Rental fleets that serve shipyards and steel fabricators need a self-propelled platform transporter for single heavy loads. It drives in under a load on stands, lifts it, carries it across the yard and sets it down. Cranes are booked days ahead, and most transporters are too long for the aisles. One operator walks beside the machine with a radio control.

It works outdoors on patched concrete, for ten-hour shifts, far from any power supply. It must drive forwards, sideways and diagonally, and turn on the spot. Between sites it travels by lorry, lifted on by crane. Loads are lashed to it. Longer loads will later need two machines joined end to end.

If a hose bursts or power fails, the load must stay up. It must then be possible to lower it by hand and tow the machine away. Anyone nearby must be able to stop it from any side.

| Target or limit | Value |
|---|---|
| Payload | 84.5 t |
| Lift | 700 mm |
| Deck height, laden | lowered 1,350 mm or less; raised 1,700 mm or more |
| Load surface | at least 5.0 x 2.2 m |
| Shortest bearing length | full payload on the middle 2 m |
| Size for the lorry | 6.2 m long, 2.55 m wide (road limit) |
| Empty mass | 13 t or less |
| Step under one wheel | 50 mm, all wheels still carrying |
| Laden | 3 % ramp at 2 km/h |
| Empty | 8 km/h |
| Volume | 20 a year |
| Cost to build | about €250,000 |

# The design

**What the payload does to the wheels**

I aim for 11.5 t empty, so 96 t stands on the floor. Eight solid tyres rated at 12 t carry exactly that. Four larger tyres would each need 24 t. With the deck at its lowest there is only 910 mm under the leg flanges, and an 820 mm tyre already takes most of it. So I use eight wheels in four twin-tyre bogies, two at each end. Each bogie carries 24 t, or 235 kN.

**Power for a shift without a socket**

At an average of 30 kW, ten hours take 300 kWh. A battery at 0.12 kWh/kg would weigh 2.5 t. The engine and fuel it replaces weigh about 0.6 t, so the machine would reach 13.4 t. At €250/kWh the battery would also take €75,000 of the €250,000. A 75 kW diesel with hydraulic pumps fits both limits. At 3.5 kWh of work per litre the shift takes 86 l, and the tank holds about 200 l.

**Lifting 700 mm from a low deck**

An upright cylinder over each axle has 790 mm between axle and deck face when lowered. A 700 mm stroke would close to about 1,020 mm, so it doesn't fit. Instead each bogie has a leg, a knee 1,040 mm below the deck and a 630 mm swing arm. A 370 mm stroke then moves the deck from 1,200 to 1,900 mm.

The worst force comes at the bottom: 235 kN x 578 / 288 = 472 kN. A 160 mm bore gives 603 kN at 300 bar. Each cylinder has a burst valve, and a leak-free seat valve holds the oil. The two rear cylinders share their oil through a cross line, so the deck stands on three points and doesn't twist on uneven ground.

**Steering far enough to go sideways**

Track rods can't turn all four bogies to 90 degrees and also to the 71 degrees that a turn on the spot needs. Each leg therefore hangs from its own worm slewing drive, with 135 degrees either way. The wheel axis stays within 104 mm of the steering axis over the whole lift.

The brakes are open while a bogie steers, so its two tyres can roll opposite ways. With a friction of 0.7, the tyres' own twist takes about 235 x 0.7 x 0.1 = 16 kN m. Dragging them round the offset adds at most 17 kN m. The motor and 78:1 worm give 35 kN m rated and 43 at peak. The worm holds the angle, so there is no brake.

The steering axes lie 1,450 mm apart across the vehicle. A turning bogie sweeps less than 710 mm from its axis, so neighbours always clear each other. Pointing straight ahead, the outer tyres stay 5 mm inside the deck edge.

Hoses hung through the ring would twist through 270 degrees. A rotary union on each steering axis takes them instead, with five oil passages on a driven leg and one on an idle leg.

**Keeping both tyres on the floor**

The axle rocks 5 degrees either way on a journal at the arm's end. With tyres 640 mm apart, that takes up 56 mm while the arm is level. The journal tilts with the arm, so 51 mm remain with the deck at its lowest and 39 mm at its highest. The journal is 42CrMo4, 140 mm across. It is loaded most with the deck raised, where 235 kN acts 145 mm from its root: 34 kN m, or 126 MPa. The tilt also brings thrust: 168 kN on the journal's collar at the top, and 93 kN on the plate at its free end at the bottom. The axle turns on it in bronze bushes. Horns on the axle meet ears on the journal's head as stops, sized for a whole bogie standing on one tyre.

**Driving only half the bogies**

Rolling resistance of 2 % and a 3 % ramp together take 47 kN. Four wheel drives at 5.5 kN m give 54 kN at a radius of 0.41 m. Driving all eight wheels would double the number of wheel drives for no need in the brief. The driven bogies stand diagonally opposite, so their pull doesn't turn the vehicle. Idle hubs run on taper roller bearings either side of the load line.

**A frame that can take the load in the middle**

The backbone is a welded box, 250 x 425 mm, with 30 mm flanges and 15 mm webs. With the deck at its highest, the wheels stand 2.2 m from the vehicle's middle. With the full payload on the middle 2 m, the moment is then 414 kN x 1.7 m = 704 kN m, which gives 211 MPa. The machine's own weight adds about 10 MPa. S355 yields at 345 MPa in this thickness.

Pairs of 20 mm cross webs carry each bogie to the box. Apart from the drag of steering at a standstill, the worst case is a raised deck with the bogie steered to 135 degrees: one web then takes 63 % of 223 kN, 0.42 m from where its shallow part begins. That gives about 230 MPa at a standstill, without counting the deck plate. At full drive 27 kN at the floor, 1.7 m below, tilts the bogie, and one web takes 82 % of the load at 0.57 m. With 200 mm of deck plate as its upper flange, it then reaches about 270 MPa. Yield over 1.5 allows only 230 MPa in S355, so the cross webs are S460. At 20 mm it yields at 440 MPa, which allows 293. The 12 mm deck plates are bent down into side beams. Hatches lie below the load face.

**Processes for twenty a year**

Plates cut by laser or plasma, bent and welded need no tooling, so frame, legs, arms and housing are made that way. The ring faces and knee bores are machined after welding, because welding moves them. The axle body is sand cast in steel: it joins two motor bells, a journal bore and two stops, and 80 a year justify a pattern. Idle hubs are cast too. Pins are turned, hardened and ground.

Slewing drives, wheel drives, cylinders, rotary unions, pumps, valves, tyres and the engine are bought.

**Hoses, wiring and stops**

Lines run beside the backbone and pass the ribs in rubber edging. Travel hoses go down both sides of a driven leg, round the knee and through clamps on the arm. Six stop buttons, one near each corner and one on each side of the housing, stop the engine and pumps, apply the brakes and shut the valves. The operator's radio has a stop on the same circuit; control from beside the machine is to be tested. Needle valves, a brake hand pump and a towing cock serve a dead machine.

**Building and servicing it**

The backbone is welded on its top flange, then decks, webs and seats are added. Legs, arms and cylinders are joined on the bench. Slewing drives hang under the frame, and the bogies, still without tyres, hang under them. The power housing is built aside, raised between the bogies and held by twelve M16 bolts. Wheels, covers and hatches go on last. To free a cylinder, a wheel comes off, the lower pin is drawn, and the upper pin's two screws are undone through the round deck cover.

**Check against the brief**

| Target | Verdict |
|---|---|
| Payload 84.5 t | Missed by 0.2 t on my count, and to be tested. At 11.5 t empty every wheel is exactly at its rating |
| Lift 700 mm | Met: 700 mm |
| Deck height, laden | Met: about 1,170 and 1,870 mm, with tyres squashed 30 mm |
| Load surface | Met: 5.60 x 2.36 m between the rounded edges |
| Load on the middle 2 m | Met in the box by calculation: about 220 MPa, where 230 is allowed. Missed in the cross webs: up to 270 at full drive, where 293 is allowed, but more when steering at a standstill with the deck raised; proof load to follow |
| Lorry size | Met: 5,614 x 2,444 mm over the lamps |
| Empty mass | Met: 11.5 t aimed at, about 11.7 t by my count of the pieces |
| 50 mm step | Missed with the deck fully raised: 39 mm. Up to a laden deck height of about 1,690 mm it is 50 mm or more. The axle must rock 6.5 degrees: 640 x sin 6.5° x cos 45.6° = 51 mm. With the deck lowered the tyres would then touch the leg, so they must stand further from its plates, which takes them just past the deck edge but keeps them well within 2.55 m |
| Ramp at 2 km/h | Met on paper: 54 kN against 47, and 47 kN x 0.56 m/s = 26 kW of the engine's 75 |
| 8 km/h empty | To be tested; 10 km/h intended in the motors' fast range |
| All driving directions | Angles met: 90 degrees needed, 135 given each way. Torque isn't shown: about 33 kN m by estimate against 35 rated, to be measured on a laden bogie |
| Ten-hour shift | Fuel met on paper: 86 l of about 200. The oil's temperature over a shift outdoors is to be tested |
| Crane and lashing | Four lifting and six lashing lugs; to be proof loaded |
| Load held, hand lowering, towing, stops | Missed for hand lowering after a hose burst, and for towing unless the wheels already point the way out. The rest is provided; each to be tested. Each cylinder needs a needle valve on its own side of the burst valve, worked from beside the deck. The worms hold the steering, so a dead machine can be towed only the way its wheels point; each worm must be turnable with a geared hand wrench, as a laden bogie takes nearly the motor's rated torque, and the motor's load-holding valves must be bypassed for it |
| Joining two machines | Four 100 mm holes in each end and sockets at the corners; the link is still to be designed |
| 20 a year | Met: only castings need patterns |
| Cost | Not costed: bought parts must be quoted and welding hours counted. Diesel power, two driven bogies and untooled plate serve it |

These weak spots remain:

- My count of the pieces comes nearer 11.7 t, which would put the wheels slightly over their rating. The first machine must be weighed. Wheels and wheel drives with a higher rating must be found.
- A full load must sit centred. Off centre, some wheels pass 12 t.
- On three points, with the bogies straight, the support triangle's edge passes only 362 mm to the side of the vehicle's middle. With the deck raised, steering can bring all wheels 104 mm to the same side of their steering axes, and the edge to (725 - 104 - 104) / 2, or about 260 mm. The controller finds the load's centre from the cylinder pressures and the edge from the steering and knee angles, and stops lifting, steering and driving before the two come near each other or a wheel is overloaded. This is to be tested before any full load is lifted.
- Lowered and laden, the knees clear the floor by 38 mm. A 50 mm step that reaches between the tyres would strike them, so the controller must keep a laden deck more than 12 mm higher while driving.
- The leg plates that hold the cylinder's upper pin reach an estimated 285 MPa when steering at rated load. S355 would allow 230 MPa, so they are S460 like the cross webs, which allows 293. That leaves only 3 %, so they need strain gauges in the first test.
- Steering a laden bogie at a standstill can drag its tyres sideways with 235 x 0.7 = 164 kN. With the deck raised that tilts the bogie with 164 x 1.7 = 279 kN m, against 46 at full drive, and takes the cross webs past 293 MPa. Webs and legs must be recalculated and strengthened, or the controller must allow it only near 1,740 mm laden, where the wheels stand under the steering axis.

**Not yet safe under 84.5 t**

The model that follows doesn't have the higher-rated wheels and wheel drives, the axle's wider swing, the cylinders' own needle valves or the worms' hand drive. All of them, the cure for the steering drag, and the test of the controller's limits, hold up its release.

design.py (build123d, millimetres) builds the pieces and their assembly, and ends with product, the parts list, where each made piece names the folder of its shop programs. Its other words: bodies: what moves as one, the first standing still; joins: how the copies of a body hold; joints: a tree, each at 0 in the pose drawn; stops: copies that meet at the end of a range; loops: pins that close a linkage; couples: gears, screws, belts and cables; rolls: how it runs on the floor; cables: drawn only; order: each copy with the way it comes from, and how far; show: about six seconds of the product at work; along: threaded on before the wire is fixed; carries: the load of its use; yearly: how many are made in a year; spec: the ratings, loads, sizes and flows of such a product; drives: what moves each axis; tools: tool points with their payload. Part 1 of 6:

FILE: design.py
"""Self-propelled platform transporter: two axle lines, four steered pendulum bogies, 700 mm of lift, 84.5 t payload."""

from math import asin, atan2, cos, degrees, hypot, radians, sin, sqrt, tan

from build123d import *


# Axes. Heights in the frame and in the legs count from the deck's top face; in a bogie, -x points to the vehicle's end.
DECK_L, DECK_W = 5600, 2430
STEER_X, STEER_Y, STEER_RANGE = 2100, 725, 135
KNEE_X, KNEE_Z = -545, -1040
ARM_L, ARM_ANGLE = 630, 17
DECK_LOW, DECK_HIGH = 1200, 1900  # on round tyres; laden they give 30, and the knees still clear the floor by 38
ROCK_DROP, ROCK_RANGE = 80, 5  # the pendulum journal lies this far under the wheel axis
TYRE_R, TYRE_W, TYRE_Y, LUGS = 410, 330, 320, 22
DECK_H = TYRE_R - KNEE_Z - ARM_L * sin(radians(ARM_ANGLE))

# Frame
DECK_T, SIDE_H, EDGE_R = 12, 295, 24
END_T, END_BAND = 30, 160
HALF_L, SIDE_Y = DECK_L / 2 - END_T, DECK_W / 2
INNER_Y = SIDE_Y - DECK_T
SPINE_Y, SPINE_H = 125, 425
FLANGE_T, SPINE_WEB_T = 30, 15
FLANGE_SPLICE_X, WEB_SPLICE_X, WELD_LAND, WELD_ANGLE = 1480, 1300, 3, 30
SEAM_ANGLE = 45  # the bevel of a box's long seam, which is welded from outside
SPINE_DRAIN_R = 20
HATCH_X, HATCH_Y, HATCH_L, HATCH_W, HATCH_R = 648, 615, 995, 780, 12
HATCH_T, GRILLE_T, HATCH_GAP, REBATE, REBATE_H = 2.5, 4, 2, 35, 6  # hatches and rivets lie under the load's face
HATCH_RIB_X, HATCH_RIB_H, HATCH_RIB_T = (-323, -119, 119, 323), 45, 3  # between the rows of holes
COVER_D, COVER_GAP, COVER_PCD, COVER_SCREWS = 480, 4, 454, 8
END_POCKET_X, INNER_POCKET_X, POCKET_R = 2520, (1420, 1735), 40
WIDE_POCKET_Y, NARROW_POCKET_Y = (SPINE_Y, 400), (870, 1035)
LINER_T, LINER_R, END_LINER_H, INNER_LINER_H = 6, 10, 150, 220
NOTCH_X, NOTCH_W, NOTCH_Y, NOTCH_H = 1235, 120, 1090, 190
LUG_T, LUG_ROOT, LIFT_LUG_Y = 40, 1020, 300
COUPLING_Y, COUPLING_D, END_ROW_Z = (255, 955), 100, -80
END_LAMP_Y = (-1120, -520, 1120)  # red, amber, white
SIDE_LAMP_X, SIDE_LAMP_Z, LAMP_D = (160, 285, 410), -205, 70
PLUG_D, SIDE_PLUG_DX, SIDE_PLUG_Z, END_PLUG_Y, END_PLUG_Z = 33, 95, (-85, -230), 80, (-260, -360)
STRIP_Z, STRIP_W, STRIP_X = -70, 50, ((70, 1165), (1305, 1885), (2315, 2755))
CROSS_T, CROSS_H, RIB_T, RIB_H = 20, 290, 12, 275
CROSS_X = (INNER_POCKET_X[1], END_POCKET_X - CROSS_T)
SEAT_T, SEAT_Z, SEAT_RIB_Y, SEAT_RIB_T, SEAT_DRAINS = 30, -139, 280, 15, ((-290, -380), (-290, 380))
SILL_L, SILL_Y, SILL_T = 2800, 900, 20
HANGER_X, HANGER_Y = (-1050, -650, -250, 250, 650, 1050), 935
RING_T, RING_BORE = 10, 434
HOSE_WAY_Z, RIB_WAY_Z, LOOM_Y, LOOM_Z = -55, -130, 1160, -200
STEER_WAY_Y, STEER_WAY_Z, STEER_WAY_D = 185, -272, 60  # for the steering motor's hoses and the encoder's lead
HOSE_WAY, RIB_WAY, SPINE_WAY, LOOM_D, EDGE_T, EDGE_LIP = (320, 60), (440, 130), (200, 100), 40, 2, 4  # the lines' ways, and their rubber edging
BRACKET_Y, BRACKET_T, BRACKET_Z = 1180, 4, -340
MARKER_X, STOP_X, SOCKET_X, GAUGE_X = 2365, 2435, 2610, (1640, 1712)
CORNER_EYE_X, CORNER_EYE_D, CORNER_EYE_BORE, CORNER_EYE_T = 2700, 64, 44, 8
PANEL_HOLE = 22.3  # IEC 60947-5-1 mounting hole

# Slewing drive
SLEW_H, SLEW_R, SLEW_BORE, RACE_R, WHEEL_R = 105, 335, 350, 235, 318
SLEW_PCD, SLEW_BOLTS, LEG_PCD = 400, 24, 550
LEG_BOLT_ANGLES = [side * angle for side in (1, -1) for angle in range(36, 145, 18)]
WORM_Y, WORM_Z, WORM_RATIO, WORM_HALF, WORM_TURN = 355, -58, 78, 170, -15  # turned so, the motor comes off between the cross webs
MOTOR_END, MOTOR_STUB, STEER_PORT_X, STEER_PORT_H, ENCODER_D, ENCODER_L = 370, 45, -300, 65, 58, 60
RING_PAD_D, RING_PAD_T, FACING = 456, 9, 3  # the faces that the ring is bolted to lose so much after welding
DOWEL_D, DOWEL_L, DOWEL_IN = 12, 50, 15
SEAT_DOWELS, LEG_DOWELS = (90, 270), (81, 261)

# Rotary unions on the steering axes
UNION_D, SWIVEL_D, UNION_SPINDLE_D, UNION_FOOT, UNION_SCREWS = 140, 90, 60, (190, 80, 12), (80, 28)
UNION_HEAD_Z, UNION_HEAD_X, UNION_HEAD_Y, SWIVEL_HEAD_Y, TORQUE_ARM, ANCHOR = (-76, -24), 45, 110, 40, (212, 36, 12), (16, 80)
LINE_D = {"A": 20, "B": 20, "drain": 12, "brake": 10, "lift": 16, "lead": 6, "conduit": 20}  # on a leg
TRUNKS = {"lift": (-16, 16), "lead": (12, 12), "A": (84, 28), "B": (-58, 28), "drain": (40, 20), "brake": (-92, 10)}  # place across the head, and diameter, of each line from the frame
LIFT_OUTLETS = {"lift": (-4, 125, -150, 16), "pressure": (8, 125, -150, 6), "conduit": (-53, 156, -150, 20)}  # angle, radius, height and diameter of each elbow
MOTOR_OUTLETS = {"A": (99, 150, -98, 20), "B": (81, 150, -124, 20), "drain": (64, 150, -146, 12), "brake": (116, 150, -160, 10)}  # on either side
PICKUP_OUTLET, ELBOW_DROP, STUD_L = (53, 156, -150, 6), 30, 22

# Leg
LEG_TOP = SEAT_Z - RING_PAD_T - SLEW_H
LEG_FLANGE_D, LEG_FLANGE_T = 600, 37
LEG_FACE_BORE = 450  # the flange is faced outside this, clear of the tongues
FLANGE_LUG_Y, FLANGE_LUG_R = 50, 5  # the cylinder's eye passes between the lugs
LEG_UNDER = LEG_TOP - LEG_FLANGE_T
CHEEK_T, CHEEK_Y, KNEE_CHEEK_Y, CRANK_Z, CRANK_ANGLE, CRANK_R = 20, 95, 115, -640, 5, 40
KNEE_R, FRONT_LEAN, REAR_LEAN, FRONT_T, FRONT_RECESS = 92, 28, 36, 12, 4
TONGUE_Z, TONGUE_END, LEG_CAP_T, LEG_CAP_END, GREASE_BLOCK_X = -213, 60, 30, 100, 700
WEB_LEAN, WEB_GAP, WEB_FOOT, SOLE_Z, SOLE_SLOPE = 12, 130, -838, -925, 25  # the leg's box is closed down to just above the arm
SADDLE_L, SADDLE_SHORT, PIN_SCREW_Y, PIN_SCREW_SINK, PIN_SCREW_IN = 100, 10, 70, 17, 30  # the saddles end short of the pin's middle
FRONT_SCREWS, CHEEK_SCREW = ((415, -65), (415, 65)), (-445, -KNEE_CHEEK_Y - CHEEK_T, -1000)
BUNDLE, BUNDLE_D, TIES = ((-405, 175, -530), (-490, 262, -780), (-435, 215, -1000)), 56, ((0, 0.3), (0, 0.7), (1, 0.3), (1, 0.65))  # the hoses beside a driven leg; run and place of each tie
SLEEVE, SLEEVE_D, SLEEVE_TIES = ((-390, -185, -530), (-475, -262, -780), (-428, -222, -1010)), 56, ((0, 0.4), (1, 0.55))
CONDUIT, CONDUIT_TIES = ((-330, -130, -450), (-450, -140, -680), (KNEE_X, -185, -880)), ((0, 0.6), (1, 0.5))  # down to the knee's bright cap
BOSS_D, BOSS_Y, BOSS_END, SENSOR_BOSS_END = 144, 95, 140, 165
KNEE_PIN_D, KNEE_BUSH_D, KNEE_BUSH_FLANGE_D, KNEE_BUSH_L, THRUST_T, PIN_THREAD = 90, 100, 136, 44, 5, 22
GREASE_WAY_D, GREASE_WAY_R, GREASE_PLUG, BUSH_GROOVE = 17.5, 26, (20, 20), (4, 1)  # along the knee pin, and round each bush
GREASE_OUTLET_Y = BOSS_Y + (KNEE_BUSH_L - THRUST_T) / 2
CAP_D, CAP_FROM, CAP_TO, KNEE_CAP_D, KNEE_CAP_T = 160, 137, 232, 120, 10
GUARD_D, GUARD_L, GUARD_ANGLE = 30, 290, 30
RUNNING, PRESS, SIDE_PLAY = 0.08, 0.09, 0.5  # play of a greased pin, taken off the pin; interference of a bush; play beside a welded face

# Knee angle sensors
POST_H, MAGNET_GAP, BOARD_T, ANGLE_BOARD_D, ANGLE_BOARD_PCD = 65, 2.5, 1.6, 64, 54  # 50 mT at the Hall chip
BOARD_RELIEF, GLAND_THREAD, HEADER_X, HEADER_H = (44, 2), 20, 17, 6
POST_D, POST_THREAD, POST_IN, POST_NECK, MAGNET = 22, 16, 16, (11, 15), (8, 4)  # the post screws in or out to set the gap and the zero
O_RING_CORD, O_GROOVE_Z, O_GROOVE_D = 3, (159, 163), BOSS_D + 4.6  # squeezed by 23 %

# Cylinder and arm, in the arm's frame: x from the knee to the wheel axis; the upper eye is in the leg's frame
EYE_TOP, EYE_LOW, EYE_D, EYE_R, EYE_Y = (-70, -280), (325, -45), 70, 62, 45
BARREL_D, BORE_D, ROD_D, BARREL_FROM, BARREL_FLOOR, PISTON_H, GLAND_H = 185, 160, 80, 40, 76, 45, 40
BURST_VALVE = ((BARREL_D / 2 - 10, BARREL_D / 2 + 45), (-35, 35), (-170, -90))
TUBE_D, TUBE_Y, ARM_T, ARM_ROOT = 148, BOSS_Y - THRUST_T - SIDE_PLAY, 40, (40, 70)
ARM_PLATE_T, ARM_LAND, ROOF_END, BULKHEAD_LEAN = 25, 4, 184, 23  # the bulkhead leans clear of the rod
ARM_DRAIN_D, ARM_DRAIN_BACK = 25, 40  # in the floor of the rod's pocket, from the journal's head
CLAMP_X, CLAMP_Y, CLAMP_W, CLAMP_T, CLAMP_SCREW_Z = 235, 117, 30, 50, (-118, 0)  # the hose clamps on a driven arm
CLAMP_Z = {"A": -98, "B": -73, "brake": -52, "drain": -34, "lead": -18}
NIPPLE_ANGLE, LOCK_ANGLE = 180, 270  # round the knee, from the arm's x toward its z
JOURNAL_D, JOURNAL_BUSH_D, JOURNAL_BUSH_L, COLLAR_D, COLLAR_T = 140, 156, 60, 176, 8
HEAD_D, HEAD_T, HEAD_HALF, HEAD_FOOT, HEAD_Y, HEAD_LEDGE = 310, 72, 95, 130, 89, 5
EAR_Y, EAR_TIP_H, EAR_ROOT_R = (100, 140), 40, 10  # the ears slope away under the hoses
AXLE_X, BUSH_FLANGE_T, END_PLAY, JOURNAL_ROOT, BUSH_MOUTH = 117, 8, 0.5, 10, 9
V_RING_D, V_RING_PRESS = 192, 1  # it is stretched on its seat, and its lip bent back, by twice the end play
JOURNAL_X = AXLE_X + BUSH_FLANGE_T
THRUST_PLATE_T, THRUST_PCD, THRUST_BOLTS = 25, 100, 6
# The pendulum's stops bear a whole bogie on one tyre, 72 kN m: 600 kN at a radius of 120, on pads of 35 x 70
HORN_Y, HORN_WEB_Y, HORN_ROOT_X, HORN_X, HORN_H, HORN_TIP_H, HORN_DRAFT, PAD_X, PAD_STOCK, PAD_R = (99, 143), 60, 112, 203, 160, 90, 1.5, 130, 8, 10
KEEPER, KEEPER_EDGE, KEEPER_SLOT, KEEPER_SCREWS = (32, 100, 8), 25, 9, ((42, -35), (42, 35))  # DIN 15058
ROOT_R = 0.5  # in the hardened pins' slots

# Axle, hubs and wheels, along the wheel axis from the bogie's middle
AXLE_Y, AXLE_D, BEAM_R, BELL_D, BELL_Y, DRAFT = 180, 320, 100, 176, 95, 2
PILOT_D, PILOT_H, AXLE_PCD, AXLE_BOLTS, MOUNT_T = 200, 8, 280, 10, 30
PORT_BLOCK_X, PORT_BLOCK_Y, PORT_BLOCK_W, PORT_NECK_Z, PORT_HEAD_T, PORT_PLAY = (38, 146), 121, 36, (26, 68), 22, 3
PORT_SCREW_DY, PORT_SCREW_Z, PORT_SCREW_SINK = 12, 58, 10
MOTOR_PORTS = {"A": (121, 40, 24), "B": (121, 80, 24), "drain": (124, 112, 19), "brake": (141, 99, 14), "lead": (141, 128, 13)}  # y, z and the hexagon of each fitting
JOURNAL_BOSS_R, GREASE_ANGLE = 104, 18  # the grease ports lie so far round the journal from below
STUD_PCD, STUDS, SPIGOT_D, STUD_D = 285.75, 10, 220, 22  # ISO 4107: ten studs M22 x 1.5
HUB_FACE, HUB_FLANGE_D, HUB_FLANGE_T, DISC_T, HUB_FROM, HUB_TO = 350, 330, 25, 14, 215, 420
INNER_BEARING_AT, OUTER_BEARING_AT, SEAL_D, HUB_BARREL_D = 272, 365, 130, 210
CONE_FIT, CUP_FIT = -0.02, 0.08  # the bearings' seats: g6 on the standing spindle, R7 in the turning hub
SPINDLE_THREAD, CAP_THREAD, HUB_CAP_D, HUB_CAP_AF, HUB_CAP_H = 75, 145, 156, 120, 48
HUB_CAP_IN, HUB_CAP_ROOM, HUB_CAP_BODY = 14, 22, 30
RIM_D, RIM_BORE, RIM_FLANGE_D, RIM_W, HUB_RATIO = 381, 345, 430, 290, 32

# Power housing
BOX_X, BOX_Y, BOX_Z = (-1355, 1210), 1112, -1055
WALL_T, END_WALL_T, TOP_RAIL_T, FLOOR_T, RAIL, RAIL_WALL = 8, 6, 20, 10, 80, 5
WALL_TOP, FLOOR_Z = -SIDE_H - TOP_RAIL_T, BOX_Z + RAIL + FLOOR_T
MEMBER_X = (-1309, -700, 0, 600, 1164)
PANEL_T, PANEL_Z, PANEL_H, NARROW_W, WIDE_W = 3, -652, 665, 395, 740
NARROW_X, WIDE_X = (-1072, 212), (-495, 790)
PANEL_INSET, PANEL_SCREW_Z, OPENING_H = 28, 250, 590
SLOT_W, SLOT_PITCH, SLOT_L = 14, 33.5, 245
DOOR_WINDOW, WINDOW_R = (-20, -42, 150, 245), 25
POST_X, POST_LAMP_Z, POST_STOP_Z, POST_SOCKET_Z = -55, -352, -410, (-570, -765)
LOUVRE_W, LOUVRE_H, LOW_LOUVRE_H, LOUVRE_T, LOUVRE_RIM = 650, 620, 430, 1.5, 32
BLADE_W, BLADE_H, BLADE_PITCH = 18, 9, 24
END_LOUVRE_Y, LOUVRE_FOOT = -660, -950
GRILLE_BLADE, GRILLE_BLADE_LAP, GRILLE_BEND, FRONT_BOLT_Y = (8, 20), 10, 60, (-980, -660, -340)  # a blade's foot and its slope
PIPE_D, PIPE_WALL, PIPE_R, PIPE_START, PIPE_RUNS, PIPE_BENDS = 89, 3, 180, (925, -580, -390), (180, 190, 360), (90, 82)
PIPE_FLANGE_T, PIPE_SCREW_Y, PIPE_GASKET_T = 8, 64, 1
DOWN_PIPE_D, DOWN_PIPE_WALL, DOWN_PIPE_R, DOWN_PIPE_BEND, DOWN_SCREW_Z, BELLOWS_L = 60, 2, 120, 30, 54, 150

# Inside the housing
ENGINE_AT, ENGINE_FEET, MOUNT_H = (-250, -650, -720), [(x, y) for x in (-720, -200) for y in (-290, 290)], 60
COOLER_W, COOLER_H, COOLER_FEET = 620, 620, [(x, y) for x in (-330, 330) for y in (25, 95)]
RADIATOR_AT, OIL_COOLER_AT = (-1340, END_LOUVRE_Y), (790, -1090)
STAND_X, STAND_L, STAND_W, STAND_T, STAND_FOOT, STAND_TOP, SILENCER_R = 620, 360, 420, 5, 60, 80, 140
STAND_H = PIPE_START[2] - SILENCER_R - 20 - FLOOR_Z
SHIELD_X, SHIELD_T, SHIELD_GAP, SHIELD_LAP = (215, 900), 1.5, 25, 40
SUMP_PLUG_X, SUMP_HOLE_D, DRAIN_HOLE_D = -650, 120, 70
ACCESS, ACCESS_Z, ACCESS_LAP, ACCESS_T = (440, 400), -725, 30, 4  # an opening in each end wall, in front of a manifold
DIVIDER_AT, DIVIDER, DIVIDER_PORT_X, CHARGE_FILTER_AT, CHARGE_FILTER = (106, -10), (130, 140, 90), 30, (240, 40), (94, 180)  # on the travel pump's near flank
DRAIN_BLOCK_AT, DRAIN_BLOCK, DRAIN_Z, LOWERING_PITCH = (230, -900), (240, 80, 70), -40, 50  # behind the near slotted panel
HAND_PUMP_AT, HAND_PUMP = (-270, -1030), (120, 70, 100)  # behind the engine door
POLE_SWITCH_AT, POLE_SWITCH = (260, 800), (110, 70, 60)
HEADER_TANK_AT, HEADER_TANK, HEADER_TANK_EARS = (-850, -992), (230, 175, 150), ((-135, 57), (135, 57))  # on the near sill, above the engine's head
TANK_AT, TANK_L, TANK_W, TANK_H, TANK_T, TANK_FOOT, TANK_RISE = ((-270, 680), (-980, 680)), 560, 700, 520, 3, 45, 20  # oil, fuel
TANK_PORTS = ((25, -140), (5, -250), (-90, -190), (200, -230))  # filler, suction, return, and cooler or level sender; the first three lie under the hatch
TANK_DRAIN_Y, CASE_DRAIN, SIGHT_GLASSES = 200, (200, 150), ((-200, 385), (-200, 475))
CLEAN_OUT_AT, CLEAN_OUT_D, CLEAN_RING_D, CLEAN_RING_T, CLEAN_COVER_T, GASKET_T, GASKET_SQUEEZE = (-100, 190), 200, 260, 12, 4, 2, 0.3
BATTERY_AT, BATTERY, BATTERY_LEDGE, BATTERY_FENCE = (280, 440), (175, 353, 190), 10, 12  # EN 50342, case L5, ledges B13
CABINET_AT, CABINET, CABINET_RISE, SOCKET_PITCH, SOCKET_ROWS, SOCKET_COLUMNS = (780, 640), (600, 500, 220), 24, 34, (85, 135), 17  # its door clears the wall's opening
MANIFOLD_X, MANIFOLD, STATION_PITCH, GALLERY_Z, GALLERY_LEAN, SIDE_PORT_Z = 850, (110, 260, 100), 55, -60, 20, -24
GALLERY_D, PORTS, SPOT_DEPTH = 18, {14: (1.5, 12, 14, 23), 27: (2, 16, 19, 38)}, 1  # ISO 9974-1: pitch, length of the stud, depth of the thread, spot face
VALVE_PORTS = {"P": (0, -10.4), "T": (0, 10.4), "A": (-8.8, 0), "B": (8.7, 0)}  # ISO 4401-03: seen from above, P, A, T and B run clockwise
VALVE_PIN, RELIEF_H = (11.5, -16.25), 40  # ISO 4401-03
VALVE_SCREWS = ((-21.5, -15.5), (19, -16.25), (19, 16.25), (-21.5, 15.5))  # ISO 4401-03
DRIVER_BOARD, DRIVER_AT, SPACER_H = (160, 100), ((-140, -120), (110, -120)), 10
DRIVER_TERMINALS = {"24 V": (-66, 8), "CAN": (-66, -12), "coils 1": (-40, 40), "coils 2": (8, 40)}  # the first pin of each
MODULES = {"Vehicle controller": ((-150, 110), (200, 150, 45)), "Radio receiver": ((50, 110), (110, 150, 55)),
           "Safety relay": ((190, 150), (70, 70, 60)), "Fuse box": ((190, 50), (70, 70, 45)), "Power module": ((-20, -25), (200, 44, 40))}

PITCH = {3: 0.5, 4: 0.7, 5: 0.8, 6: 1, 8: 1.25, 10: 1.5, 12: 1.75, 16: 2, 20: 2.5}
BOTTOM, TOP = (Align.CENTER, Align.CENTER, Align.MIN), (Align.CENTER, Align.CENTER, Align.MAX)


def polar(r, angle, centre=(0, 0)):
    return centre[0] + r * cos(radians(angle)), centre[1] + r * sin(radians(angle))


def ring_of(pcd, count, start=0):
    return [polar(pcd / 2, start + 360 * k / count) for k in range(count)]


def corners(dx, dy):
    return [(x, y) for x in (-dx, dx) for y in (-dy, dy)]


def arm_angle(deck_height):
    return degrees(asin((TYRE_R - KNEE_Z - deck_height) / ARM_L))


def low_eye(angle):
    """The rod's pin in the leg's frame, with the arm at that angle."""
    return polar(hypot(*EYE_LOW), angle + degrees(atan2(EYE_LOW[1], EYE_LOW[0])), (KNEE_X, KNEE_Z))


def span(angle):
    """The cylinder's length from pin to pin."""
    return hypot(low_eye(angle)[0] - EYE_TOP[0], low_eye(angle)[1] - EYE_TOP[1])


CLOSED, OPENED = span(arm_angle(DECK_LOW)), span(arm_angle(DECK_HIGH))
CYLINDER_LEAN = degrees(atan2(EYE_TOP[0] - low_eye(ARM_ANGLE)[0], EYE_TOP[1] - low_eye(ARM_ANGLE)[1]))


def outline(points, plane=Plane.XY):
    """A face through points (x, y); a third number rounds that corner."""
    with BuildSketch(plane) as sketch:
        Polygon(*[p[:2] for p in points], align=None)
        for x, y, radius in (p for p in points if len(p) == 3):
            fillet(sketch.vertices().sort_by_distance((x, y, 0))[0], radius)
    return sketch.sketch


def half_section(*points):
    """The half section (radius, z) of a round piece."""
    return outline(points, Plane.XZ)


def strip(path, t, r, plane):
    """The section of a sheet that is bent at right angles along its middle line."""
    ways = [(Vector(*b) - Vector(*a)).normalized() for a, b in zip(path, path[1:])]
    normals = [Vector(-w.Y, w.X) * (t / 2) for w in ways]
    sides = []
    for side in (1, -1):
        points = [tuple(Vector(*path[0]) + normals[0] * side)[:2]]
        for k, corner in enumerate(path[1:-1]):
            inside = ways[k].cross(ways[k + 1]).Z * side > 0
            points.append((*tuple(Vector(*corner) + (normals[k] + normals[k + 1]) * side)[:2], r if inside else r + t))
        sides += [*points, tuple(Vector(*path[-1]) + normals[-1] * side)[:2]][::side]
    return outline(sides, plane)


def across(y):
    """The plane at that y, with x and z as its axes; it faces -y."""
    return Plane.XZ.offset(-y)


def block(x, y, z, mode=Mode.ADD):
    """A box between two values on each axis."""
    with Locations((sum(x) / 2, sum(y) / 2, sum(z) / 2)):
        Box(abs(x[1] - x[0]), abs(y[1] - y[0]), abs(z[1] - z[0]), mode=mode)


def barrel(d, start, end, mode=Mode.ADD):
    """A cylinder from one point to another."""
    with Locations(Plane(start, z_dir=Vector(end) - Vector(start))):
        Cylinder(d / 2, (Vector(end) - Vector(start)).length, align=BOTTOM, mode=mode)


def bore(d, depth):
    """A hole down from each current location."""
    Cylinder(d / 2, depth, align=TOP, mode=Mode.SUBTRACT)


def tapped(d, depth, pitch=None):
    """A blind thread, drilled three pitches deeper."""
    pitch = pitch or PITCH[d]
    bore(d, depth)
    bore(round(d - pitch + 0.01, 1), depth + 3 * pitch)


def sunk(d, depth):
    """A clearance hole with the countersink of ISO 10642."""
    bore({4: 4.5, 8: 9, 10: 11}[d], depth)
    Cone(0.5 * d, 1.12 * d, 0.62 * d, align=TOP, mode=Mode.SUBTRACT)


# ---------------------------------------------------------------- Frame: one weldment

def deck_quarter(side, lamps):
    """A quarter of the deck, bent down into its side beam, on the +x half."""
    # The deck has a butt weld across its middle, as the laser's table is 3000 long
    y_mid = side * (SIDE_Y - DECK_T / 2)
    with BuildPart() as plate:
        extrude(strip([(side * SPINE_Y, -DECK_T / 2), (y_mid, -DECK_T / 2), (y_mid, -SIDE_H)], DECK_T, EDGE_R, Plane.YZ), HALF_L, dir=(1, 0, 0))
        with BuildSketch():
            with Locations((HATCH_X, side * HATCH_Y)):
                RectangleRounded(HATCH_L, HATCH_W, HATCH_R)
            with Locations((STEER_X, side * STEER_Y)):
                Circle(COVER_D / 2 + COVER_GAP)
            for (x0, x1), (y0, y1) in ((INNER_POCKET_X, (0, WIDE_POCKET_Y[1])), ((END_POCKET_X, DECK_L), (0, WIDE_POCKET_Y[1])), ((END_POCKET_X, DECK_L), NARROW_POCKET_Y)):
                with Locations(((x0 + x1) / 2, side * (y0 + y1) / 2)):
                    RectangleRounded(x1 - x0, y1 - y0, POCKET_R)
            with Locations((0, side * SIDE_Y), (NOTCH_X, side * SIDE_Y)):
                RectangleRounded(NOTCH_W, 2 * (SIDE_Y - NOTCH_Y), 20)
        extrude(amount=-(EDGE_R + DECK_T + 10), mode=Mode.SUBTRACT)
        with BuildSketch(across(y_mid)):
            with Locations((0, 0), (NOTCH_X, 0)):
                SlotOverall(2 * NOTCH_H, NOTCH_W, rotation=90)
            with Locations(*[(STEER_X + dx, z) for dx in (-SIDE_PLUG_DX, SIDE_PLUG_DX) for z in SIDE_PLUG_Z]):
                Circle(PLUG_D / 2)
            for x in lamps:
                with Locations((x, SIDE_LAMP_Z)):
                    Circle(LAMP_D / 2 + 0.5)
        extrude(amount=DECK_T, both=True, mode=Mode.SUBTRACT)
    return plate.part


def make_deck_plate():
    return deck_quarter(1, ())


def make_lamp_deck_plate():
    return deck_quarter(-1, SIDE_LAMP_X)


def spine_flange(x0, x1, bevel):
    """Bevelled from below at its splices"""
    back = (FLANGE_T - WELD_LAND) * tan(radians(bevel))
    end = lambda x, inward: [(x, 0), (x, -FLANGE_T)] if x == HALF_L else [(x, 0), (x, -WELD_LAND), (x + inward * back, -FLANGE_T)]
    with BuildPart() as flange:
        extrude(outline(end(x0, 1) + end(x1, -1)[::-1], Plane.XZ), SPINE_Y, both=True)
    return flange.part


def make_spine_flange(bevel=WELD_ANGLE):
    return spine_flange(-FLANGE_SPLICE_X, FLANGE_SPLICE_X, bevel)


def make_spine_end_flange(bevel=WELD_ANGLE):
    return spine_flange(FLANGE_SPLICE_X, HALF_L, bevel)


def spine_web(x0, x1, ways, bevel, drained=False):
    """Bevelled from both sides at its splices, and from outside (+y) along both flanges. Beside the wheels a notch drains the box, whichever edge lies below"""
    y, land, half = SPINE_WEB_T / 2, WELD_LAND / 2, SPINE_H / 2 - FLANGE_T
    back, seam = (y - land) * tan(radians(bevel)), (SPINE_WEB_T - WELD_LAND) * tan(radians(SEAM_ANGLE))
    end = lambda x, inward: [(x, y), (x, -y)] if x == HALF_L else [(x + inward * back, y), (x, land), (x, -land), (x + inward * back, -y)]
    with BuildPart() as web:
        extrude(outline(end(x0, 1) + end(x1, -1)[::-1]), half, both=True)
        for edge in (half, -half) if bevel else ():
            extrude(outline([(WELD_LAND - y, edge), (y, edge), (y, edge - seam * edge / half)], Plane.YZ), HALF_L, both=True, mode=Mode.SUBTRACT)
        with BuildSketch(Plane.XZ):
            with Locations(*[(x, 0) for x in ways]):
                SlotOverall(*SPINE_WAY)
                if drained:
                    with Locations((0, half), (0, -half)):
                        Circle(SPINE_DRAIN_R)
        extrude(amount=SPINE_WEB_T, both=True, mode=Mode.SUBTRACT)
    return web.part


def make_spine_web(bevel=WELD_ANGLE):
    return spine_web(-WEB_SPLICE_X, WEB_SPLICE_X, (-HATCH_X, HATCH_X), bevel)


def make_spine_end_web(bevel=WELD_ANGLE):
    return spine_web(WEB_SPLICE_X, HALF_L, (STEER_X,), bevel, drained=True)


def make_diaphragm():
    with BuildPart() as plate:
        with BuildSketch(Plane.YZ):
            with Locations((0, -SPINE_H / 2)):
                Rectangle(2 * (SPINE_Y - SPINE_WEB_T), SPINE_H - 2 * FLANGE_T)
                SlotOverall(180, 100, rotation=90, mode=Mode.SUBTRACT)
        extrude(amount=CROSS_T / 2, both=True)
    return plate.part


def make_cross_web():
    snipe = EDGE_R + 6
    with BuildPart() as web:
        with BuildSketch(Plane.YZ):
            add(outline([(SPINE_Y, -DECK_T), (INNER_Y - snipe, -DECK_T), (INNER_Y, -DECK_T - snipe), (INNER_Y, -CROSS_H), (330, -CROSS_H, 150), (SPINE_Y + 25, -SPINE_H), (SPINE_Y, -SPINE_H)]))
            with Locations((STEER_Y, HOSE_WAY_Z)):
                SlotOverall(*HOSE_WAY, mode=Mode.SUBTRACT)
            with Locations((LOOM_Y, LOOM_Z)):
                Circle(LOOM_D / 2, mode=Mode.SUBTRACT)
            with Locations((STEER_WAY_Y, STEER_WAY_Z)):
                Circle(STEER_WAY_D / 2, mode=Mode.SUBTRACT)
        extrude(amount=CROSS_T / 2, both=True)
    return web.part


def make_rib():
    with BuildPart() as rib:
        with BuildSketch(Plane.YZ):
            Polygon((SPINE_Y, -DECK_T), (SPINE_Y, -RIB_H), (LUG_ROOT, -RIB_H), (LUG_ROOT, -DECK_T), align=None)
            with Locations((STEER_Y, RIB_WAY_Z)):
                SlotOverall(*RIB_WAY, mode=Mode.SUBTRACT)
        extrude(amount=RIB_T / 2, both=True)
    return rib.part


def make_lashing_lug():
    r = 65
    with BuildPart() as lug:
        with BuildSketch(Plane.YZ):
            add(outline([(LUG_ROOT, -DECK_T), (LUG_ROOT, -RIB_H), (INNER_Y, -RIB_H), (INNER_Y, 0, r), (NOTCH_Y, 0), (NOTCH_Y, -DECK_T)]))
            with Locations((INNER_Y - r - 5, -r - 10)):
                Circle(30, mode=Mode.SUBTRACT)
            with Locations((NOTCH_Y, -DECK_T)):
                Circle(5, mode=Mode.SUBTRACT)  # relief for the deck plate's edge
        extrude(amount=LUG_T / 2, both=True)
    return lug.part


def make_lifting_lug():
    root, r = INNER_POCKET_X[1], 80
    with BuildPart() as lug:
        with BuildSketch(Plane.XZ):
            add(outline([(root, -DECK_T), (root - 190, -DECK_T, r), (root - 190, -150, 50), (root, -INNER_LINER_H + 20)]))
            with Locations((root - 105, -DECK_T - r)):
                Circle(35, mode=Mode.SUBTRACT)
        extrude(amount=LUG_T / 2, both=True)
    return lug.part


SEAT_X = (CROSS_X[0] + CROSS_T - STEER_X, CROSS_X[1] - STEER_X)
SEAT_HOLES, LEG_HOLES = ring_of(SLEW_PCD, SLEW_BOLTS, 180 / SLEW_BOLTS), [polar(LEG_PCD / 2, angle) for angle in LEG_BOLT_ANGLES]


def ring_fixings(bolts, pcd, dowels):
    """The holes for a slewing ring's bolts and dowels."""
    for d, spots in ((22, bolts), (DOWEL_D, [polar(pcd / 2, angle) for angle in dowels])):
        with BuildSketch(mode=Mode.PRIVATE) as holes:
            with Locations(*spots):
                Circle(d / 2)
        extrude(holes.sketch, SPINE_H, both=True, mode=Mode.SUBTRACT)


def make_ring_seat():
    with BuildPart() as seat:
        with BuildSketch(Plane.XY.offset(-SEAT_T / 2)):
            with Locations((sum(SEAT_X) / 2, (SPINE_Y + INNER_Y) / 2 - STEER_Y)):
                Rectangle(SEAT_X[1] - SEAT_X[0], INNER_Y - SPINE_Y)
            Circle(SLEW_BORE / 2, mode=Mode.SUBTRACT)
            with Locations(*SEAT_DRAINS):
                Circle(20, mode=Mode.SUBTRACT)
            with Locations((SLEW_PCD / 2, 0)):
                Circle(ANCHOR[0] / 2, mode=Mode.SUBTRACT)
        extrude(amount=SEAT_T)
        ring_fixings(SEAT_HOLES, SLEW_PCD, SEAT_DOWELS)
    return seat.part


def make_ring_pad(stock=0):
    """Welded under the seat, and faced in the finished frame for the slewing ring's fixed half; z downward"""
    with BuildPart() as pad:
        with BuildSketch():
            Circle(RING_PAD_D / 2)
            Circle(SLEW_BORE / 2, mode=Mode.SUBTRACT)
        extrude(amount=RING_PAD_T + stock)
        ring_fixings(SEAT_HOLES, SLEW_PCD, SEAT_DOWELS)
    return pad.part


def make_seat_rib():
    """Ties the ring seat to the deck; water drains through its snipes"""
    (x0, x1), foot, snipe = SEAT_X, SEAT_Z + SEAT_T, 25
    with BuildPart() as rib:
        extrude(outline([(x0, -DECK_T), (x0, foot + snipe), (x0 + snipe, foot), (x1 - snipe, foot), (x1, foot + snipe), (x1, -DECK_T)], Plane.XZ), SEAT_RIB_T / 2, both=True)
    return rib.part


def make_corner_eye():
    """Hangs under the side beam's edge."""
    r = CORNER_EYE_D / 2
    with BuildPart() as ring:
        with BuildSketch(Plane.XZ):
            with Locations((0, -r - 2)):
                Circle(r)
                Rectangle(r, r + 2, align=(Align.CENTER, Align.MIN))
                Circle(CORNER_EYE_BORE / 2, mode=Mode.SUBTRACT)
        extrude(amount=CORNER_EYE_T / 2, both=True)
    return ring.part


HEADER_TANK_SCREWS = [(HEADER_TANK_AT[0] + x, HEADER_TANK_AT[1] + y) for x, y in HEADER_TANK_EARS]


def make_sill():
    with BuildPart() as sill:
        with BuildSketch(Plane.XY.offset(-SIDE_H)):
            with Locations((0, (SILL_Y + INNER_Y) / 2)):
                Rectangle(SILL_L, INNER_Y - SILL_Y)
            with Locations(*[(x, HANGER_Y) for x in HANGER_X]):
                Circle(9, mode=Mode.SUBTRACT)
            with Locations(*[(-x, -y) for x, y in HEADER_TANK_SCREWS]):
                Circle(4, mode=Mode.SUBTRACT)
        extrude(amount=SILL_T)
    return sill.part


def make_end_plate():
    half = [(SIDE_Y, 0, EDGE_R + DECK_T), (SIDE_Y, -END_BAND), (SPINE_Y, -END_BAND, 30), (SPINE_Y, -SPINE_H)]
    with BuildPart() as plate:
        with BuildSketch(Plane.YZ.offset(HALF_L)):
            add(outline(half + [(-y, *rest) for y, *rest in reversed(half)]))
            with Locations(*[(side * y, END_ROW_Z) for y in COUPLING_Y for side in (1, -1)]):
                Circle(COUPLING_D / 2, mode=Mode.SUBTRACT)
            with Locations(*[(-y, END_ROW_Z) for y in END_LAMP_Y]):
                Circle(LAMP_D / 2 + 0.5, mode=Mode.SUBTRACT)
            with Locations(*[(side * END_PLUG_Y, z) for z in END_PLUG_Z for side in (1, -1)]):
                Circle(PLUG_D / 2, mode=Mode.SUBTRACT)
        extrude(amount=END_T)
    return plate.part


def make_end_skirt():
    y, z = SPINE_Y, -END_BAND
    with BuildPart() as skirt:
        extrude(outline([(y, z, 30), (y, -SPINE_H), (SIDE_Y, -SIDE_H - 15, 12), (SIDE_Y, z)], Plane.YZ), END_T / 2, both=True)
    return skirt.part


def liner(length, width, depth):
    """The trough under a deck pocket, with a drain hole."""
    y, z = (width + LINER_T) / 2, -depth - LINER_T / 2
    with BuildPart() as trough:
        extrude(strip([(-y, -DECK_T), (-y, z), (y, z), (y, -DECK_T)], LINER_T, LINER_R, Plane.YZ), length / 2, both=True)
        with Locations((0, 0, -depth)):
            bore(20, LINER_T)
    return trough.part


def make_wide_pocket():
    return liner(HALF_L - END_POCKET_X, WIDE_POCKET_Y[1] - WIDE_POCKET_Y[0] - LINER_T, END_LINER_H)


def make_narrow_pocket():
    return liner(HALF_L - END_POCKET_X, NARROW_POCKET_Y[1] - NARROW_POCKET_Y[0], END_LINER_H)


def make_inner_pocket():
    return liner(INNER_POCKET_X[1] - NOTCH_X - RIB_T / 2, WIDE_POCKET_Y[1] - WIDE_POCKET_Y[0] - LINER_T, INNER_LINER_H)


def make_hatch_frame():
    with BuildPart() as frame:
        with BuildSketch(Plane.XY.offset(-DECK_T)):
            RectangleRounded(HATCH_L, HATCH_W, HATCH_R)
            RectangleRounded(HATCH_L - 2 * REBATE, HATCH_W - 2 * REBATE, HATCH_R, mode=Mode.SUBTRACT)
        extrude(amount=DECK_T - REBATE_H)
    return frame.part


def make_cover_ring():
    """Carries the round cover"""
    with BuildPart() as ring:
        with BuildSketch(Plane.XY.offset(-DECK_T - RING_T)):
            Circle(COVER_D / 2 + 30)
            Circle(RING_BORE / 2, mode=Mode.SUBTRACT)
        extrude(amount=RING_T)
        with Locations(*[(x, y, -DECK_T) for x, y in ring_of(COVER_PCD, COVER_SCREWS, 180 / COVER_SCREWS)]):
            bore(8, RING_T)
    return ring.part


def fitting_plate(x0, x1, web_x, holes):
    """Hangs under the side beam, slotted over a cross web."""
    with BuildPart() as plate:
        with BuildSketch(Plane.XZ):
            with Locations(((x0 + x1) / 2, BRACKET_Z + 30)):
                RectangleRounded(x1 - x0, 130, 15)
            with Locations((web_x + CROSS_T / 2, -CROSS_H)):
                Rectangle(CROSS_T + 0.4, CROSS_H, align=(Align.CENTER, Align.MIN), mode=Mode.SUBTRACT)
            with Locations(*[(x, BRACKET_Z) for x in holes]):
                Circle(PANEL_HOLE / 2, mode=Mode.SUBTRACT)
        extrude(amount=BRACKET_T / 2, both=True)
    return plate.part


def make_corner_plate():
    return fitting_plate(MARKER_X - 40, SOCKET_X + 40, CROSS_X[1], (MARKER_X, STOP_X, SOCKET_X))


def make_gauge_plate():
    return fitting_plate(GAUGE_X[0] - 35, CROSS_X[0] + 45, CROSS_X[0], GAUGE_X)


# ---------------------------------------------------------------- Covers and hatches

CLIP_PITCH, CLIP_INSET, SHEET_T = 85, 62, 2
HANDLE, HANDLE_RIVETS = (110, 50), corners(55, 38)
CLIP_PLACES = [Rot(0, 0, turn) * Pos(0, half - CLIP_INSET) for turn, half in ((0, HATCH_W / 2), (90, HATCH_L / 2), (180, HATCH_W / 2), (270, HATCH_L / 2))]
CLIP_RIVETS = [tuple((at * Pos(x, 0)).position)[:2] for at in CLIP_PLACES for x in (-CLIP_PITCH / 2, CLIP_PITCH / 2)]
VENT_D, VENT_PITCH = 30, 100
MESH, MESH_PITCH, MESH_COLUMNS, MESH_BANDS = 25, 34, 25, ((9, 145), (4, -270))  # rows and middle of each band
GRIP_SLOT, GRIP_X, VENT_ROW_Y = (125, 28), 150, -105


def vent_band(y, skip=()):
    """Three staggered rows of round vents."""
    holes = [(VENT_PITCH * k, y + dy) for k in range(-4, 5) for dy in (-VENT_PITCH / 2, VENT_PITCH / 2)] + [(VENT_PITCH * (k + 0.5), y) for k in range(-4, 4)]
    return [hole for hole in holes if abs(hole[0]) not in skip]


def make_round_cover():
    with BuildPart() as cover:
        Cylinder(COVER_D / 2, DECK_T, align=TOP)
        with Locations(*ring_of(COVER_PCD, COVER_SCREWS, 180 / COVER_SCREWS)):
            sunk(8, DECK_T)
        bore(26, DECK_T)
        with Locations((-100, -40), (100, -40)):
            bore(16, DECK_T)
    return cover.part


def hatch(vents):
    with BuildPart() as lid:
        with BuildSketch():
            RectangleRounded(HATCH_L - 2 * HATCH_GAP, HATCH_W - 2 * HATCH_GAP, HATCH_R)
            RectangleRounded(*HANDLE, 10, mode=Mode.SUBTRACT)
            with Locations(*CLIP_RIVETS, *HANDLE_RIVETS):
                Circle(2.1, mode=Mode.SUBTRACT)
            if vents:
                with Locations(*vents):
                    Circle(VENT_D / 2, mode=Mode.SUBTRACT)
        extrude(amount=-HATCH_T)
    return lid.part


def make_plain_hatch():
    return hatch([])


def make_perforated_hatch():
    return hatch(vent_band(-240) + vent_band(0, skip=(0, VENT_PITCH / 2)) + vent_band(240))


def make_grille_hatch():
    mesh = [Wire.make_rect(MESH, MESH).moved(Pos(0, y) * at) for rows, y in MESH_BANDS for at in GridLocations(MESH_PITCH, MESH_PITCH, MESH_COLUMNS, rows)]
    with BuildPart() as lid:
        extrude(Face(Wire.make_rect(HATCH_L - 4 * HATCH_GAP, HATCH_W - 4 * HATCH_GAP), mesh), GRILLE_T, dir=(0, 0, -1))
        with BuildSketch():
            with Locations(*vent_band(VENT_ROW_Y, skip=(GRIP_X,))):
                Circle(VENT_D / 2)
            with Locations((-GRIP_X, VENT_ROW_Y), (GRIP_X, VENT_ROW_Y)):
                SlotOverall(*GRIP_SLOT, rotation=90)
        extrude(amount=-GRILLE_T, mode=Mode.SUBTRACT)
    return lid.part


def make_hatch_rib():
    """Four of them let a hatch bear a person"""
    half = HATCH_W / 2 - REBATE - 5
    with BuildPart() as rib:
        extrude(outline([(-half, 0), (-half, -10), (60 - half, -HATCH_RIB_H), (half - 60, -HATCH_RIB_H), (half, -10), (half, 0)], Plane.YZ), HATCH_RIB_T / 2, both=True)
    return rib.part


def make_hatch_clip():
    """Centres a hatch in its frame"""
    y = CLIP_INSET - REBATE - 2
    with BuildPart() as clip:
        extrude(strip([(-15, -SHEET_T / 2), (y, -SHEET_T / 2), (y, -30)], SHEET_T, SHEET_T, Plane.YZ), CLIP_PITCH / 2 + 15, both=True)
        with Locations((-CLIP_PITCH / 2, 0), (CLIP_PITCH / 2, 0)):
            bore(4.2, SHEET_T)
    return clip.part


def make_flush_handle():
    """Its flange is riveted under the hatch, and its rim lies flush."""
    with BuildPart() as handle:
        with BuildSketch():
            RectangleRounded(HANDLE[0] + 24, HANDLE[1] + 46, 10)
            with Locations(*HANDLE_RIVETS):
                Circle(2.1, mode=Mode.SUBTRACT)
        extrude(amount=SHEET_T)
        with BuildSketch(Plane.XY.offset(SHEET_T + HATCH_T)):
            RectangleRounded(*HANDLE, 10)
        extrude(amount=-28)
        with BuildSketch(Plane.XY.offset(SHEET_T + HATCH_T)):
            RectangleRounded(HANDLE[0] - 4, HANDLE[1] - 4, 8)
        extrude(amount=-26, mode=Mode.SUBTRACT)
        barrel(8, (-HANDLE[0] / 2 + 1, 8, -4), (HANDLE[0] / 2 - 1, 8, -4))
    return handle.part


# ---------------------------------------------------------------- Lamps, buttons and plugs, with z out of the face that they sit on

def make_lamp():
    r = LAMP_D / 2
    with BuildPart() as lamp:
        revolve(half_section((0, -48), (r, -48), (r, 0), (r + 4, 0), (r + 4, 2), (r - 4, 2), (r - 12, 7, 20), (0, 7)), Axis.Z)
    return lamp.part


def ring_nut(d, across_flats, height):
    with BuildPart() as nut:
        with BuildSketch():
            RegularPolygon(across_flats / 2, 6, major_radius=False)
            Circle(d / 2, mode=Mode.SUBTRACT)
        extrude(amount=-height)
    return nut.part


def make_lamp_nut():
    return ring_nut(LAMP_D, 82, 10)


def make_panel_nut():
    return ring_nut(22, 27, 6)


def make_stop_button():
    with BuildPart() as button:
        revolve(half_section((0, -47), (9.5, -47), (9.5, -20), (11, -20), (11, 0), (14.75, 0), (14.75, 11), (9, 11), (9, 20), (20, 24), (20, 39, 8), (0, 39)), Axis.Z)
    return button.part


def make_marker_lamp():
    with BuildPart() as lamp:
        Box(70, 40, 26, align=BOTTOM)
        fillet(lamp.edges().group_by(Axis.Z)[-1] + lamp.edges().filter_by(Axis.Z), 9)
        Cylinder(11, 20, align=TOP)
    return lamp.part


def make_socket():
    with BuildPart() as socket:
        revolve(half_section((0, -20), (11, -20), (11, 0), (27, 0), (27, 6), (21, 6), (21, 28), (25, 28), (25, 40, 4), (0, 40)), Axis.Z)
        block((-10, 10), (18, 34), (22, 38))
    return socket.part


def make_main_switch():
    with BuildPart() as switch:
        revolve(half_section((0, -47), (9.5, -47), (9.5, -20), (11, -20), (11, 0), (24, 0), (24, 12, 3), (0, 12)), Axis.Z)
        block((-6, 6), (-22, 22), (12, 34))
    return switch.part


def make_antenna():
    with BuildPart() as antenna:
        revolve(half_section((0, -20), (11, -20), (11, 0), (20, 0), (20, 12), (14, 70, 10), (0, 70)), Axis.Z)
    return antenna.part


def make_gauge():
    with BuildPart() as gauge:
        revolve(half_section((0, -20), (11, -20), (11, 0), (31.5, 0), (31.5, 24), (34, 24), (34, 32, 3), (29, 32), (29, 29), (0, 29)), Axis.Z)
    return gauge.part


def plug(d, head_d):
    """Its rib is squeezed by the hole of the diameter d."""
    with BuildPart() as cap:
        revolve(half_section((0, 0), (d / 2 - 4, 0), (d / 2 - 4, -12), (d / 2 - 1, -12), (d / 2 + 0.6, -9), (d / 2 + 0.6, -2), (d / 2 - 1, -1), (d / 2 - 1, 0), (head_d / 2, 0), (head_d / 2, 4, 3), (0, 4)), Axis.Z)
    return cap.part


def make_coupling_plug():
    return plug(COUPLING_D, 110)


def make_small_plug():
    return plug(PLUG_D, 42)


def edging(length, width, t, r=0):
    """A rubber U section round the edge of an opening in a plate of the thickness t; r: its corners, if its ends aren't round."""
    with BuildPart() as guard:
        for grow, thickness, mode in ((EDGE_LIP, t + 2 * EDGE_T, Mode.ADD), (EDGE_LIP + 1, t, Mode.SUBTRACT), (0, t, Mode.ADD), (-EDGE_T, t + 2 * EDGE_T, Mode.SUBTRACT)):
            with BuildSketch() as shape:
                if r:
                    RectangleRounded(length + 2 * grow, width + 2 * grow, r + grow)
                else:
                    SlotOverall(length + 2 * grow, width + 2 * grow) if length > width else Circle(width / 2 + grow)
            extrude(shape.sketch, thickness / 2, both=True, mode=mode)
    return guard.part


def reflector(x0, x1):
    with BuildPart() as tape:
        Box(x1 - x0, STRIP_W, 1, align=BOTTOM)
    return tape.part


# ---------------------------------------------------------------- Catalogue parts: taper roller bearings 30220 and 30216

INNER_BEARING_BORE = 100  # bore
INNER_BEARING_OD = 180  # outside diameter
INNER_BEARING_T = 37  # width in all, back to back
INNER_BEARING_B = 34  # width of the inner ring
INNER_BEARING_CW = 29  # width of the outer ring
INNER_BEARING_RI = 3  # inner ring: corner radius at the back, smallest
INNER_BEARING_RO = 2.5  # outer ring: corner radius at the back, smallest
INNER_BEARING_ROLLER = 18.8  # roller diameter, middle
INNER_BEARING_N = 20  # rollers
INNER_BEARING_ANGLE = 15.996  # outer raceway from the axis
INNER_BEARING_LEAN = 14.12  # roller axis from the shaft's axis
INNER_BEARING_APEX = -259.299  # height where the cones meet
INNER_BEARING_S = 286.948  # from there to the roller's middle


def make_inner_bearing_outer_ring():
    slope = tan(radians(INNER_BEARING_ANGLE))
    with BuildPart() as ring:
        Cylinder(INNER_BEARING_OD / 2, INNER_BEARING_CW, align=(Align.CENTER, Align.CENTER, Align.MIN))
        fillet(ring.edges().filter_by(GeomType.CIRCLE).sort_by(Axis.Z)[0], INNER_BEARING_RO)
        Cone(0.04 - INNER_BEARING_APEX * slope, 0.04 + (INNER_BEARING_CW - INNER_BEARING_APEX) * slope, INNER_BEARING_CW, align=(Align.CENTER, Align.CENTER, Align.MIN), mode=Mode.SUBTRACT)
    return ring.part

def make_inner_bearing_inner_ring():
    half = radians(INNER_BEARING_ANGLE - INNER_BEARING_LEAN)  # the roller's own taper
    slope = tan(radians(INNER_BEARING_LEAN) - half)
    long = 0.68 * INNER_BEARING_B
    low, high = INNER_BEARING_T - 0.87 * INNER_BEARING_B, INNER_BEARING_T - 0.19 * INNER_BEARING_B  # the raceway lies between two ribs
    r_low, r_high = (low - INNER_BEARING_APEX) * slope + 0.05, (high - INNER_BEARING_APEX) * slope + 0.05
    cage = (INNER_BEARING_BORE + INNER_BEARING_OD) / 4 + 0.2 * INNER_BEARING_ROLLER
    flare = 0.41 * INNER_BEARING_B * tan(radians(INNER_BEARING_LEAN))
    with BuildPart() as ring:
        with Locations((0, 0, (low + high) / 2)):
            Cone(cage - flare, cage + flare, 0.82 * INNER_BEARING_B)
            Cone(cage - flare - 0.12 * INNER_BEARING_ROLLER, cage + flare - 0.12 * INNER_BEARING_ROLLER, 0.82 * INNER_BEARING_B, mode=Mode.SUBTRACT)
        with Locations(*[Rot(0, 0, 360 * k / INNER_BEARING_N) * Pos(0, 0, INNER_BEARING_APEX) * Rot(0, INNER_BEARING_LEAN, 0) * Pos(0, 0, INNER_BEARING_S) for k in range(INNER_BEARING_N)]):
            Cone((INNER_BEARING_S - long / 2) * tan(half), (INNER_BEARING_S + long / 2) * tan(half), long)
        with BuildSketch(Plane.XZ):
            Polygon((INNER_BEARING_BORE / 2, INNER_BEARING_T - INNER_BEARING_B), (r_low + 0.12 * INNER_BEARING_ROLLER, INNER_BEARING_T - INNER_BEARING_B), (r_low + 0.12 * INNER_BEARING_ROLLER, low), (r_low, low), (r_high, high),
                    (r_high + 0.35 * INNER_BEARING_ROLLER, high), (r_high + 0.35 * INNER_BEARING_ROLLER, INNER_BEARING_T), (INNER_BEARING_BORE / 2, INNER_BEARING_T), align=None)
        revolve(axis=Axis.Z)
        fillet(ring.edges().filter_by(GeomType.CIRCLE).group_by(Axis.Z)[-1].sort_by(SortBy.RADIUS)[0], INNER_BEARING_RI)
    return ring.part


OUTER_BEARING_BORE = 80  # bore
OUTER_BEARING_OD = 140  # outside diameter
OUTER_BEARING_T = 28.25  # width in all, back to back
OUTER_BEARING_B = 26  # width of the inner ring
OUTER_BEARING_CW = 22  # width of the outer ring
OUTER_BEARING_RI = 2.5  # inner ring: corner radius at the back, smallest
OUTER_BEARING_RO = 2.0  # outer ring: corner radius at the back, smallest
OUTER_BEARING_ROLLER = 14.1  # roller diameter, middle
OUTER_BEARING_N = 21  # rollers
OUTER_BEARING_ANGLE = 15.996  # outer raceway from the axis
OUTER_BEARING_LEAN = 14.195  # roller axis from the shaft's axis
OUTER_BEARING_APEX = -202.961  # height where the cones meet
OUTER_BEARING_S = 224.28  # from there to the roller's middle


def make_outer_bearing_outer_ring():
    slope = tan(radians(OUTER_BEARING_ANGLE))
    with BuildPart() as ring:
        Cylinder(OUTER_BEARING_OD / 2, OUTER_BEARING_CW, align=(Align.CENTER, Align.CENTER, Align.MIN))
        fillet(ring.edges().filter_by(GeomType.CIRCLE).sort_by(Axis.Z)[0], OUTER_BEARING_RO)
        Cone(0.04 - OUTER_BEARING_APEX * slope, 0.04 + (OUTER_BEARING_CW - OUTER_BEARING_APEX) * slope, OUTER_BEARING_CW, align=(Align.CENTER, Align.CENTER, Align.MIN), mode=Mode.SUBTRACT)
    return ring.part


def make_outer_bearing_inner_ring():
    half = radians(OUTER_BEARING_ANGLE - OUTER_BEARING_LEAN)  # the roller's own taper
    slope = tan(radians(OUTER_BEARING_LEAN) - half)
    long = 0.68 * OUTER_BEARING_B
    low, high = OUTER_BEARING_T - 0.87 * OUTER_BEARING_B, OUTER_BEARING_T - 0.19 * OUTER_BEARING_B  # the raceway lies between two ribs
    r_low, r_high = (low - OUTER_BEARING_APEX) * slope + 0.05, (high - OUTER_BEARING_APEX) * slope + 0.05
    cage = (OUTER_BEARING_BORE + OUTER_BEARING_OD) / 4 + 0.2 * OUTER_BEARING_ROLLER
    flare = 0.41 * OUTER_BEARING_B * tan(radians(OUTER_BEARING_LEAN))
    with BuildPart() as ring:
        with Locations((0, 0, (low + high) / 2)):
            Cone(cage - flare, cage + flare, 0.82 * OUTER_BEARING_B)
            Cone(cage - flare - 0.12 * OUTER_BEARING_ROLLER, cage + flare - 0.12 * OUTER_BEARING_ROLLER, 0.82 * OUTER_BEARING_B, mode=Mode.SUBTRACT)
        with Locations(*[Rot(0, 0, 360 * k / OUTER_BEARING_N) * Pos(0, 0, OUTER_BEARING_APEX) * Rot(0, OUTER_BEARING_LEAN, 0) * Pos(0, 0, OUTER_BEARING_S) for k in range(OUTER_BEARING_N)]):
            Cone((OUTER_BEARING_S - long / 2) * tan(half), (OUTER_BEARING_S + long / 2) * tan(half), long)
        with BuildSketch(Plane.XZ):
            Polygon((OUTER_BEARING_BORE / 2, OUTER_BEARING_T - OUTER_BEARING_B), (r_low + 0.12 * OUTER_BEARING_ROLLER, OUTER_BEARING_T - OUTER_BEARING_B), (r_low + 0.12 * OUTER_BEARING_ROLLER, low), (r_low, low), (r_high, high),
                    (r_high + 0.35 * OUTER_BEARING_ROLLER, high), (r_high + 0.35 * OUTER_BEARING_ROLLER, OUTER_BEARING_T), (OUTER_BEARING_BORE / 2, OUTER_BEARING_T), align=None)
        revolve(axis=Axis.Z)
        fillet(ring.edges().filter_by(GeomType.CIRCLE).group_by(Axis.Z)[-1].sort_by(SortBy.RADIUS)[0], OUTER_BEARING_RI)
    return ring.part


# ---------------------------------------------------------------- Slewing drive, from the underside of its seat

WORM_PLACE = Rot(0, 0, WORM_TURN) * Pos(0, WORM_Y, WORM_Z) * Rot(0, 90, 0)  # z runs from the motor to the encoder, y outward
